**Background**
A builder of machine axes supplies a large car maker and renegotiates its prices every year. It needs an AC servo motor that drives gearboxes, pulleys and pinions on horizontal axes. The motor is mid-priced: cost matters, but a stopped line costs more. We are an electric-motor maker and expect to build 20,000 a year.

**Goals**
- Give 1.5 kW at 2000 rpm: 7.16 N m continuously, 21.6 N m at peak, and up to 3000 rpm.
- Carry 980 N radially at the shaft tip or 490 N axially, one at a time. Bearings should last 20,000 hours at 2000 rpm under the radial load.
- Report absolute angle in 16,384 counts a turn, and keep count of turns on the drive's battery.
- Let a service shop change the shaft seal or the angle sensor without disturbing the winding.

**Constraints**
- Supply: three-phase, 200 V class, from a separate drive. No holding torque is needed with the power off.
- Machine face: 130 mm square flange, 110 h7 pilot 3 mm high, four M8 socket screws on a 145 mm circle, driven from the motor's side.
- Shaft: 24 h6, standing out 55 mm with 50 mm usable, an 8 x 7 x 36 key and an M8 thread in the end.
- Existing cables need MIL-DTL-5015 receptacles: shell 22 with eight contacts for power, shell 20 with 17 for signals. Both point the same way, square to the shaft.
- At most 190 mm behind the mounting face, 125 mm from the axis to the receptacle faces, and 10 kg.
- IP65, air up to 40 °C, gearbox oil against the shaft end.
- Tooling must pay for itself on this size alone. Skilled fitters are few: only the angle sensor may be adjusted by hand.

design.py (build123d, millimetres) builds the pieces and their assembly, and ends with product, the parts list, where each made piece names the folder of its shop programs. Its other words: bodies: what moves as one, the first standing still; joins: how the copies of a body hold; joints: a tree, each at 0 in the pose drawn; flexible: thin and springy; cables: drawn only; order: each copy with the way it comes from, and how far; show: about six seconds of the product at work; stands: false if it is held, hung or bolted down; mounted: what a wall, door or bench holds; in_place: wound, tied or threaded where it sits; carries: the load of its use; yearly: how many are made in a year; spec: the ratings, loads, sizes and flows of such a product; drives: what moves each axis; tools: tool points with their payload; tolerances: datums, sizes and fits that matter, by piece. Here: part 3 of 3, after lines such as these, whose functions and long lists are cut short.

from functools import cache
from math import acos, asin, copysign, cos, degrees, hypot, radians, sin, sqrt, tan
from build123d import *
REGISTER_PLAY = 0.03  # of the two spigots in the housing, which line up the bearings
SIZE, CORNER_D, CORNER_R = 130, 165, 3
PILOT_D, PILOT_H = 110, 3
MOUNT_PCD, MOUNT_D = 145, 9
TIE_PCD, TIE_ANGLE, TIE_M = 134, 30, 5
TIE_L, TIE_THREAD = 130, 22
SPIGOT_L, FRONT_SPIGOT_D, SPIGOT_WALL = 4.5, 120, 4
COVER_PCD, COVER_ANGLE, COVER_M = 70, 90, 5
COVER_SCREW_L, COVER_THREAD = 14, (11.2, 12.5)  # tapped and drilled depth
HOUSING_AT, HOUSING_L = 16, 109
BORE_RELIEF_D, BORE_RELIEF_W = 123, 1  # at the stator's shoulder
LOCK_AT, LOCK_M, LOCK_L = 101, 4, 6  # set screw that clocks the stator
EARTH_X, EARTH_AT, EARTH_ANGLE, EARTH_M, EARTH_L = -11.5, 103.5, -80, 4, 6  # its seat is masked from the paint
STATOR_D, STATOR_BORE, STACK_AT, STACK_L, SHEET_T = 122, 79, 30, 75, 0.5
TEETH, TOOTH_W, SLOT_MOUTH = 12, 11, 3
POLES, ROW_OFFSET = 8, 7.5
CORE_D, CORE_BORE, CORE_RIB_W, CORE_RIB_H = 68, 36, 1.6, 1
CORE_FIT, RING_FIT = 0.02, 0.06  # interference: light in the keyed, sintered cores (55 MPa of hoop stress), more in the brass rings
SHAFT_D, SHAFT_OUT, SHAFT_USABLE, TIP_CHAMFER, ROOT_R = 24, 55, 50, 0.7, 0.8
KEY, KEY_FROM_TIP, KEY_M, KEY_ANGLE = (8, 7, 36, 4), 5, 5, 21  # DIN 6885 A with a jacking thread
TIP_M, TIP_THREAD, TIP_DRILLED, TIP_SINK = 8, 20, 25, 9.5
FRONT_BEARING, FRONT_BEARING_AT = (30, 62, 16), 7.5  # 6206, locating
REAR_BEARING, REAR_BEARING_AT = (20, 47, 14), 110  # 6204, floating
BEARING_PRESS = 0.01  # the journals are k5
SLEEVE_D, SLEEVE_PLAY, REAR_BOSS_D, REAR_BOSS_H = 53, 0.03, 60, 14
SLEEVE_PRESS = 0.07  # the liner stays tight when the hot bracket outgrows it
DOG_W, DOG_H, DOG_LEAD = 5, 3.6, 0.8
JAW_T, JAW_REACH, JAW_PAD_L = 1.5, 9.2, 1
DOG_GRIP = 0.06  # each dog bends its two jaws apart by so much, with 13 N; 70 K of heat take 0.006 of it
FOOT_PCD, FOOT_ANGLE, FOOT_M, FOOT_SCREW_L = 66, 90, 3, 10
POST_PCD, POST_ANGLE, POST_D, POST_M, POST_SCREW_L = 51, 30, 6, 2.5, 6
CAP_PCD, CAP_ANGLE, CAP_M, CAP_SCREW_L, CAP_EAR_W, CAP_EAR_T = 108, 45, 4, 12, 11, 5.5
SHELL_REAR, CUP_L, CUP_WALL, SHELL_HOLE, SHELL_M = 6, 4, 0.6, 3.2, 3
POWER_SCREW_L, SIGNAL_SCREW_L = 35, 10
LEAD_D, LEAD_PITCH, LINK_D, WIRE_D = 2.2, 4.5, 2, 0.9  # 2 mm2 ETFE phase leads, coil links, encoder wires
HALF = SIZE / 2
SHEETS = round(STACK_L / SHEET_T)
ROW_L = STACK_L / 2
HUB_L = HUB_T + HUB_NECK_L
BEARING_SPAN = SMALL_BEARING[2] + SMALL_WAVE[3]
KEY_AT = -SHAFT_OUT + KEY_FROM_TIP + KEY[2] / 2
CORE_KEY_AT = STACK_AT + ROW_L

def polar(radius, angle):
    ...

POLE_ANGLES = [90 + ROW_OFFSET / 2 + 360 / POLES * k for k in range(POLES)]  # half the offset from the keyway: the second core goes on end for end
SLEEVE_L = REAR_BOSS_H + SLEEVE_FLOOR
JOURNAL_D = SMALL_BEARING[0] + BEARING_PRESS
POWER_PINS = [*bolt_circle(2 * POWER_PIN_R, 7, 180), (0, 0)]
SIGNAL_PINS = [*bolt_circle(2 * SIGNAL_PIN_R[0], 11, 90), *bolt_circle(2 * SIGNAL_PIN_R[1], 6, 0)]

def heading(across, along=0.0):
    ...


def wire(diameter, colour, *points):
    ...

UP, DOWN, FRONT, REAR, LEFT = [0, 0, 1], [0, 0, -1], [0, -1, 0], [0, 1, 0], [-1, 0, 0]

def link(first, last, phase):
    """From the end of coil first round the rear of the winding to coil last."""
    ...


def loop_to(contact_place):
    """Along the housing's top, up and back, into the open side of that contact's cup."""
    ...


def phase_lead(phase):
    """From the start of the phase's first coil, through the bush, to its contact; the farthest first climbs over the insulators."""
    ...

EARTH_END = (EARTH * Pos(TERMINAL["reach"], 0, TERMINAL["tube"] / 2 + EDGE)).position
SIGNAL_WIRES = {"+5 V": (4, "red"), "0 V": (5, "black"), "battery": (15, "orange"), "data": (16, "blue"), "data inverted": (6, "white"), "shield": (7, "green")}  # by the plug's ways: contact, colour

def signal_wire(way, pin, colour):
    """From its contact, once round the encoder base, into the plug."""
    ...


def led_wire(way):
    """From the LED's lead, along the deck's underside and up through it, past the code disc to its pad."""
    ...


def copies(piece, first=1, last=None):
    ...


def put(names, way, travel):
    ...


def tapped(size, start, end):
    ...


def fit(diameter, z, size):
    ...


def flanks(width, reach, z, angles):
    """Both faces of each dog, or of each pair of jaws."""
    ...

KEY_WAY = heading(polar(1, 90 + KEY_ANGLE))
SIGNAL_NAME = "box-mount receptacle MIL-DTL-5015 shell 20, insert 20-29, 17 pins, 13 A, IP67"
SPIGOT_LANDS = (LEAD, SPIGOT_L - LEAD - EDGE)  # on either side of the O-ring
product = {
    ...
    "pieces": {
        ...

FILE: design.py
        "Signal receptacle": {"bought": SIGNAL_NAME, "material": "aluminium shell with rubber insert", "finish": "#4a4020 paint", "grams": 34},
        "Signal contact": {"bought": SIGNAL_NAME, "material": "brass, silver plated", "finish": "silver", "grams": 0.6},
        "Signal gasket": {"bought": "flange gasket for MIL-DTL-5015 shell 20, nitrile, 1 mm", "material": "rubber NBR", "finish": "black rubber", "grams": 1},
        "Earth terminal": {"bought": "bare ring terminal 2.5 mm2, M4, DIN 46234", "material": "copper, tinned", "finish": "tin", "grams": 0.7},
        "Code disc": {"bought": "glass encoder code disc 42 x 10 x 1, absolute, 1024 lines with vernier tracks", "material": "glass", "finish": "clear", "grams": 3.3},
        "Fixed grating": {"bought": "glass encoder reticle 4 x 4 x 0.5", "material": "glass", "finish": "clear", "grams": 0.02},
        "Photodiode chip": {"bought": "opto encoder chip with photodiode array, interpolating to 14 bit, SPI, 5 V 0.1 W, 125 C, 5 x 5", "material": "epoxy", "finish": "black plastic", "grams": 0.07},
        "Encoder LED": {"bought": "LED 3", "finish": "clear"},
        "Condenser lens": {"bought": "singlet lens 6 mm, plano-convex, f 10 mm, glass", "material": "glass", "finish": "clear glass", "grams": 0.14},
        "Turn magnet": {"bought": "NdFeB encoder disc 6 x 2.5, N35H, poles across its diameter", "material": "neodymium magnet", "finish": "nickel", "grams": 0.53},
        "Backup capacitor": {"bought": "coin capacitor 0.1 F 5.5 V, 105 C grade, 13.5 x 6.5, leads 5 apart, cut to 2.5", "material": "steel can", "finish": "nickel", "grams": 3},
        "Board socket": {"bought": "JST GH socket SM06B-GHS-TB, 6 ways, 50 V 1 A", "material": "PA6", "finish": "white plastic", "grams": 0.2},
        "Board plug": {"bought": "JST GH plug GHR-06V-S, 6 ways, 50 V 1 A", "material": "PA6", "finish": "white plastic", "grams": 0.2},
        "Cover screw": {"bought": f"ISO4762 M{COVER_M}x{COVER_SCREW_L}", "finish": "blackened steel"},
        "Tie bolt": {"bought": f"motor tie bolt with socket head, M{TIE_M} x {TIE_L}, class 10.9", "material": "bolt steel 23MnB4", "finish": "blackened steel", "grams": 21,
                     "threads": [{**tapped(TIE_M, (0, 0, TIE_THREAD - TIE_L), (0, 0, -TIE_L)), "male": True}]},
        "Encoder cover screw": {"bought": f"ISO4762 M{CAP_M}x{CAP_SCREW_L}", "finish": "blackened steel"},
        "Pedestal screw": {"bought": f"ISO7045 M{SHELL_M}x{POWER_SCREW_L}", "finish": "blackened steel"},
        "Receptacle screw": {"bought": f"ISO7045 M{SHELL_M}x{SIGNAL_SCREW_L}"},
        "Encoder screw": {"bought": f"ISO7045 M{FOOT_M}x{FOOT_SCREW_L}"},
        "Board screw": {"bought": f"ISO7045 M{POST_M}x{POST_SCREW_L}"},
        "Earth screw": {"bought": f"ISO7045 M{EARTH_M}x{EARTH_L}"},
        "Stator lock screw": {"bought": f"ISO4026 M{LOCK_M}x{LOCK_L}"},
        "Sealing washer": {"bought": "bonded sealing washer M5, 5.1 x 15 x 1", "material": "steel", "finish": "blackened steel", "grams": 1.1},
        "Washer M5": {"bought": "ISO7089 M5", "finish": "blackened steel"},
        "Washer M3": {"bought": "ISO7089 M3", "finish": "blackened steel"},
        "Toothed washer M3": {"bought": "serrated lock washer M3, DIN 6798 A, 3.2 x 6 x 0.4", "material": "zinc steel", "finish": "zinc steel", "grams": 0.05},
        "Spring washer M5": {"bought": "spring lock washer M5, DIN 7980, square section, 5.1 x 8.8 x 1.6", "material": "zinc steel", "finish": "blackened steel", "grams": 0.42},
        "Spring washer M4": {"bought": "spring lock washer M4, DIN 7980, square section, 4.1 x 7 x 1.2", "material": "zinc steel", "finish": "blackened steel", "grams": 0.19},
        "Spring washer M3": {"bought": "spring lock washer M3, DIN 127 B, 3.1 x 6.2 x 0.8", "material": "zinc steel", "finish": "blackened steel", "grams": 0.11},
    },
    # The coupling disc also slides a little on its dogs, and the rear bearing's outer ring in its liner; neither has a joint
    "bodies": {
        "stator": ["Housing-1"],
        "rotor": ["Shaft-1", "Output key-1", "Core key-1", *copies("Rotor core", 1, 2), *copies("Magnet", 1, 2 * POLES), "Magnet band-1", *copies("Balance ring", 1, 2), "Front bearing inner-1", "Circlip-1",
                  "Rear bearing inner-1", *copies("Coupling hub", 1, 2), "Coupling disc-1", "Encoder spindle-1", *copies("Encoder bearing inner", 1, 2), "Encoder shim-1", "Code disc-1", "Turn magnet-1"],
    },
    # Cover, board and lock screws have thread locker, and the pedestal screws thread sealant, which shuts their through holes; neither is listed
    "joins": [
        *[[f"Lamination-{k}", f"Lamination-{k + 1}", "glue"] for k in range(1, SHEETS)],  # bonding varnish
        *[[name, "Housing-1", "press"] for name in copies("Lamination", 1 + round(BORE_RELIEF_W / SHEET_T), SHEETS)],  # shrunk
        *[[f"Coil-{k}", f"Tooth insulator-{k + end}", "tie"] for k in range(1, TEETH + 1) for end in (0, TEETH)],
        *[[f"Slot liner-{k}", other, "glue"] for k in range(1, TEETH + 1) for other in ("Lamination-1", f"Lamination-{SHEETS}", f"Slot wedge-{k}")],  # the winding's varnish
        *[[name, "Shaft-1", "press"] for name in ("Output key-1", "Core key-1", *copies("Rotor core", 1, 2), *copies("Balance ring", 1, 2), "Front bearing inner-1", "Rear bearing inner-1")],
        *[[f"Balance ring-{k}", f"Rotor core-{k}", "glue"] for k in (1, 2)],  # with the magnets' epoxy
        ["Coupling hub-1", "Shaft-1", "glue"],
        *[[f"Magnet-{k + 1}", f"Rotor core-{k // POLES + 1}", "glue"] for k in range(2 * POLES)],
        *[["Magnet band-1", name, "tie"] for name in copies("Magnet", 1, 2 * POLES)],
        ["Front bearing outer-1", "Front flange-1", "press"],
        ["Shaft seal-1", "Front cover-1", "press"],
        ["Encoder dowel-1", "Rear bracket-1", "press"],
        *[[name, "Encoder base-1", "press"] for name in copies("Board dowel", 1, 2)],
        ["Bearing liner-1", "Rear bracket-1", "press"],  # its bore is sized last: honed after pressing
        ["Lead bush-1", "Housing-1", "press"],  # and barbed under the wall
        ["Rating plate-1", "Housing-1", "glue"],
        *[[name, "Encoder spindle-1", "press"] for name in copies("Encoder bearing inner", 1, 2)],
        *[[name, "Encoder base-1", "glue"] for name in copies("Encoder bearing outer", 1, 2)],  # cured under the wave washer's 25 N, which the pair keeps as its preload
        ["Coupling hub-2", "Encoder spindle-1", "glue"],
        ["Code disc-1", "Encoder spindle-1", "glue"],
        ["Turn magnet-1", "Encoder spindle-1", "glue"],
        *[[name, "Encoder base-1", "glue"] for name in ("Encoder LED-1", "Condenser lens-1")],
        ["Fixed grating-1", "Photodiode chip-1", "glue"],
        *[[name, "Encoder board-1", "solder"] for name in ("Photodiode chip-1", "Backup capacitor-1", "Board socket-1")],
        ["Board plug-1", "Board socket-1", "press"],  # held by its contacts and a latch, whose barb is not drawn
        *[[name, "Power receptacle-1", "press"] for name in copies("Power contact", 1, len(POWER_PINS))],
        *[[name, "Signal receptacle-1", "press"] for name in copies("Signal contact", 1, len(SIGNAL_PINS))],
    ],
    # The radial and the axial load are rated singly. 980 N on the tip put 1660 N on the front bearing and 680 N on the rear one:
    # at 2000 rpm they last 23,000 and 55,000 hours. Under the 490 N of thrust the front one lasts over 90,000.
    "joints": [{"name": "shaft", "type": "hinge", "on": "stator", "moves": "rotor", "at": [0, FRONT_BEARING_AT + FRONT_BEARING[2] / 2, HALF], "axis": FRONT}],
    # 84 turns a phase link 1.12 mWb each; with 4 pole pairs that is 0.8 N m/A: 7.16 N m at 9 A, 21.6 N m at 27 A.
    # At 3000 rpm the winding gives 145 V between lines, and the peak current needs about 180 V of the amplifier's 200.
    # Copper fills 37 % of the slots and carries 5.7 A/mm2: 62 W, and 34 W more in iron and bearings. Bolted to a machine in air of 40 C,
    # the frame stays near 80 C and the winding near 95 C of its 155.
    "drives": [{"joint": "shaft", "by": [f"Lamination-{SHEETS // 4}", "Rotor core-1"], "rated": 7.16, "peak": 21.6, "speed": 18000, "brake": False}],
    "tools": [{"on": "Shaft-1", "at": [0, -SHAFT_OUT, HALF], "payload_kg": 100}],

    # Motor rail: three phases, 200 V class, 9 A rated and 27 A peak, from the amplifier in its cabinet to power contacts A, B, C (23 A all day);
    #   2 mm2 leads go on to coils 2, 3 and 4, links join every third coil, and the last three meet in the star. Contact D earths the housing.
    #   Breaker, overcurrent trip and the winding's overload trip belong to the amplifier; a thermistor on the encoder board reports a hot frame to it.
    # Encoder rail: 5 V, 0.1 A from the amplifier, and 3.6 V, 20 uA from its battery for the turn count, by the signal receptacle and the
    #   six wires to the board's plug; the RS-485 pair and the shield run with them. The board feeds the LED, 20 mA, by two wires.
    # No brake and no fan. The stop button, contactor and dynamic brake belong to the amplifier.
    "cables": [
        *[phase_lead(phase) for phase in range(3)],
        *[link(1 + phase + 3 * k, 4 + phase + 3 * k, phase) for phase in range(3) for k in range(3)],
        link(10, 11, 0), link(11, 12, 0),  # star point
        wire(LEAD_D, "green", (EARTH_END, (*polar(1, EARTH_ANGLE), 0)), *loop_to(POWER_PINS[0])),
        *[signal_wire(way, pin, colour) for way, (pin, colour) in enumerate(SIGNAL_WIRES.values())],
        led_wire(1), led_wire(-1),
    ],
    "order": [
        {"put": ["Lamination-1"]},
        *[put(name, REAR, 5) for name in copies("Lamination", 2, SHEETS)],
        put(copies("Slot liner", 1, TEETH), REAR, 85),
        put(copies("Tooth insulator", 1, TEETH), FRONT, 15),
        put(copies("Tooth insulator", TEETH + 1, 2 * TEETH), REAR, 15),
        {"put": copies("Coil", 1, TEETH), "in_place": "wound"},
        put(copies("Slot wedge", 1, TEETH), REAR, 90),  # then the winding is varnished
        put("Housing-1", FRONT, 110),  # at 150 C, when it has 0.2 of play on the stack
        put("Stator lock screw-1", UP, 10),
        put("Lead bush-1", UP, 10),  # the leads go through it while the rear is open
        {"group": "rotor and flange", "steps": [
            {"put": ["Shaft-1"]},
            put("Balance ring-1", REAR, 110),
            put("Core key-1", KEY_WAY, 10),
            put("Rotor core-1", REAR, 105),  # cores and rings slide on warm, and cool before any magnet is glued
            put("Rotor core-2", REAR, 70),
            put("Balance ring-2", REAR, 30),
            *[put(f"Magnet-{row * POLES + k + 1}", heading(polar(1, KEY_ANGLE + angle - row * ROW_OFFSET)), 10) for row in range(2) for k, angle in enumerate(POLE_ANGLES)],
            {"put": ["Magnet band-1"], "in_place": "wound"},
            put(["Rear bearing inner-1", "Rear bearing outer-1"], REAR, 25),
            put("Coupling hub-1", REAR, 10),
            {"group": "flange", "steps": [{"put": ["Front flange-1"]}, put(["Front bearing inner-1", "Front bearing outer-1"], FRONT, 30), put("Flange O-ring-1", REAR, 15)]},
            put("@flange", FRONT, 85),  # pressed by the bearing's inner ring, through the open recess
            put("Circlip-1", FRONT, 70),
            {"group": "seal cover", "steps": [{"put": ["Front cover-1"]}, put("Shaft seal-1", FRONT, 10), put("Front cover O-ring-1", REAR, 5)]},
            put("@seal cover", FRONT, 65),
            put(copies("Sealing washer", 1, 3), FRONT, 60),
            put(copies("Cover screw", 1, 3), FRONT, 85)]},  # evenly to 2 N m, with thread locker: the cover bears on the outer ring, clear of the flange
        put("@rotor and flange", FRONT, 125),
        {"group": "bracket", "steps": [{"put": ["Rear bracket-1"]}, put("Bearing liner-1", FRONT, 20), put("Wave washer-1", FRONT, 20), put("Bracket O-ring-1", FRONT, 15), put("Encoder cover O-ring-1", REAR, 5),
                                        put("Encoder dowel-1", REAR, 12)]},
        put("@bracket", REAR, 25),  # a quarter turn of it is one whole period of the winding, so the encoder's zero holds
        put(copies("Washer M5", 1, 4), REAR, 10),
        put(copies("Spring washer M5", 1, 4), REAR, 10),
        put(copies("Tie bolt", 1, 4), REAR, 135),
        put("Earth terminal-1", UP, 10),
        put("Spring washer M4-1", UP, 10),
        put("Earth screw-1", UP, 10),
        put("Pedestal gasket-1", UP, 10),
        put("Pedestal-1", UP, 10),
        put("Power gasket-1", UP, 10),
        put(["Power receptacle-1", *copies("Power contact", 1, len(POWER_PINS))], UP, 15),
        put(copies("Toothed washer M3", 1, 4), UP, 25),  # they bite through the shell's coat
        put(copies("Spring washer M3", 1, 4), UP, 25),
        put(copies("Pedestal screw", 1, 4), UP, 55),
        put("Coupling disc-1", REAR, 10),  # greased
        {"group": "encoder", "steps": [
            {"put": ["Encoder base-1"]},
            put(copies("Board dowel", 1, 2), REAR, 10),
            put("Encoder LED-1", FRONT, 20),
            put("Condenser lens-1", REAR, 12),
            {"group": "spindle", "steps": [
                {"put": ["Encoder spindle-1"]},
                put(["Encoder bearing inner-2", "Encoder bearing outer-2"], FRONT, 20),
                put(["Encoder shim-1", "Encoder wave washer-1"], FRONT, 15),
                put(["Encoder bearing inner-1", "Encoder bearing outer-1"], FRONT, 15)]},
            put("@spindle", REAR, 28),
            put("Coupling hub-2", FRONT, 15),
            put("Code disc-1", REAR, 5),  # turned on these bearings under a microscope, its track is centred to 0.003 (0.6 minutes of arc), then the glue is cured by UV
            put("Turn magnet-1", REAR, 5),
            {"group": "board", "steps": [
                {"put": ["Encoder board-1"]},
                put("Photodiode chip-1", FRONT, 5),
                put("Fixed grating-1", FRONT, 5),  # set under the microscope to the two dowel holes, and cured likewise
                put(["Backup capacitor-1", "Board socket-1"], REAR, 5)]},  # the capacitor's short leads keep clear of the code disc
            put("@board", REAR, 10),  # trimmed within the dowels' play for the greatest signal
            put(copies("Board screw", 1, 3), REAR, 15)]},  # then one turn against a master encoder, whose corrections the board stores
        put("@encoder", REAR, 15),  # the dogs find their jaws from 1.3 aside or 8 degrees off; once screwed on, a direct current holds the rotor and the zero is stored
        put(copies("Spring washer M3", 5, 7), REAR, 35),
        put(copies("Encoder screw", 1, 3), REAR, 45),
        {"group": "encoder cover", "steps": [
            {"put": ["Encoder cover-1"]},
            put("Signal gasket-1", UP, 15),
            put(["Signal receptacle-1", *copies("Signal contact", 1, len(SIGNAL_PINS))], UP, 25),
            put(copies("Washer M3", 1, 4), UP, 25),
            put(copies("Spring washer M3", 8, 11), UP, 25),
            put(copies("Receptacle screw", 1, 4), UP, 35)]},
        put("Board plug-1", UP, 45),
        put("@encoder cover", REAR, 40),
        put(copies("Spring washer M4", 2, 5), REAR, 40),
        put(copies("Encoder cover screw", 1, 4), REAR, 50),
        put("Output key-1", KEY_WAY, 10),
        put("Rating plate-1", LEFT, 10),
    ],
    "show": [{"move": {"shaft": 90}, "seconds": 0.8}, {"move": {"shaft": -180}, "seconds": 1.2}, {"move": {"shaft": 1080}, "seconds": 2.5}, {"move": {"shaft": 0}, "seconds": 2}],
    "tolerances": {
        "Front flange": {"features": [fit(PILOT_D, -PILOT_H / 2, "h7"), *[fit(FRONT_SPIGOT_D - REGISTER_PLAY, HOUSING_AT + z, "js7") for z in SPIGOT_LANDS]]},
        "Rear bracket": {"features": [fit(SLEEVE_D, -REAR_BOSS_H / 2, "JS7"), *[fit(STATOR_D - REGISTER_PLAY, -z, "js7") for z in SPIGOT_LANDS]]},
        "Bearing liner": {"features": [fit(SLEEVE_D + SLEEVE_PRESS, SLEEVE_L / 2, "js6"), fit(REAR_BEARING[1] + SLEEVE_PLAY, SLEEVE_L / 2, "h6")]},
        "Shaft": {"features": [fit(SHAFT_D, KEY_AT, "h6"), fit(CORE_BORE + CORE_FIT, CORE_KEY_AT, "js5")]},
        "Rotor core": {"features": [fit(CORE_BORE, ROW_L / 2, "JS6")]},
        "Encoder spindle": {"features": [fit(JOURNAL_D, HUB_L + BEARING_SPAN, [-BEARING_PRESS, 0])]},
        "Coupling hub": {"features": flanks(DOG_W, JAW_REACH - JAW_PAD_L, HUB_L + DOG_H / 2, (0, 180))},
        "Coupling disc": {"features": flanks(DOG_W - DOG_GRIP, JAW_REACH - JAW_PAD_L / 2, 0, range(0, 360, 90))},
    },
    "carries": [{"on": ["Shaft-1"], "newtons": 980}, {"on": ["Shaft-1"], "newtons": 490, "way": REAR}],
    "stands": False,
    "mounted": ["Front flange-1"],
    "spec": {
        "grams": 9000, "size": [SIZE, 225, 176], "volts": 200, "watts": 1500, "ip": 65,
        "mates": [["Front flange-1", f"PCD {MOUNT_PCD}"], ["Shaft-1", f"M{TIP_M}"]],
        "loads": [{"on": "Shaft-1", "newtons": 980, "way": DOWN, "at": [0, -SHAFT_OUT, HALF]}, {"on": "Shaft-1", "newtons": 490, "way": REAR, "at": [0, -SHAFT_OUT, HALF]}, {"joint": "shaft", "newton_metres": 21.6}],
    },
}
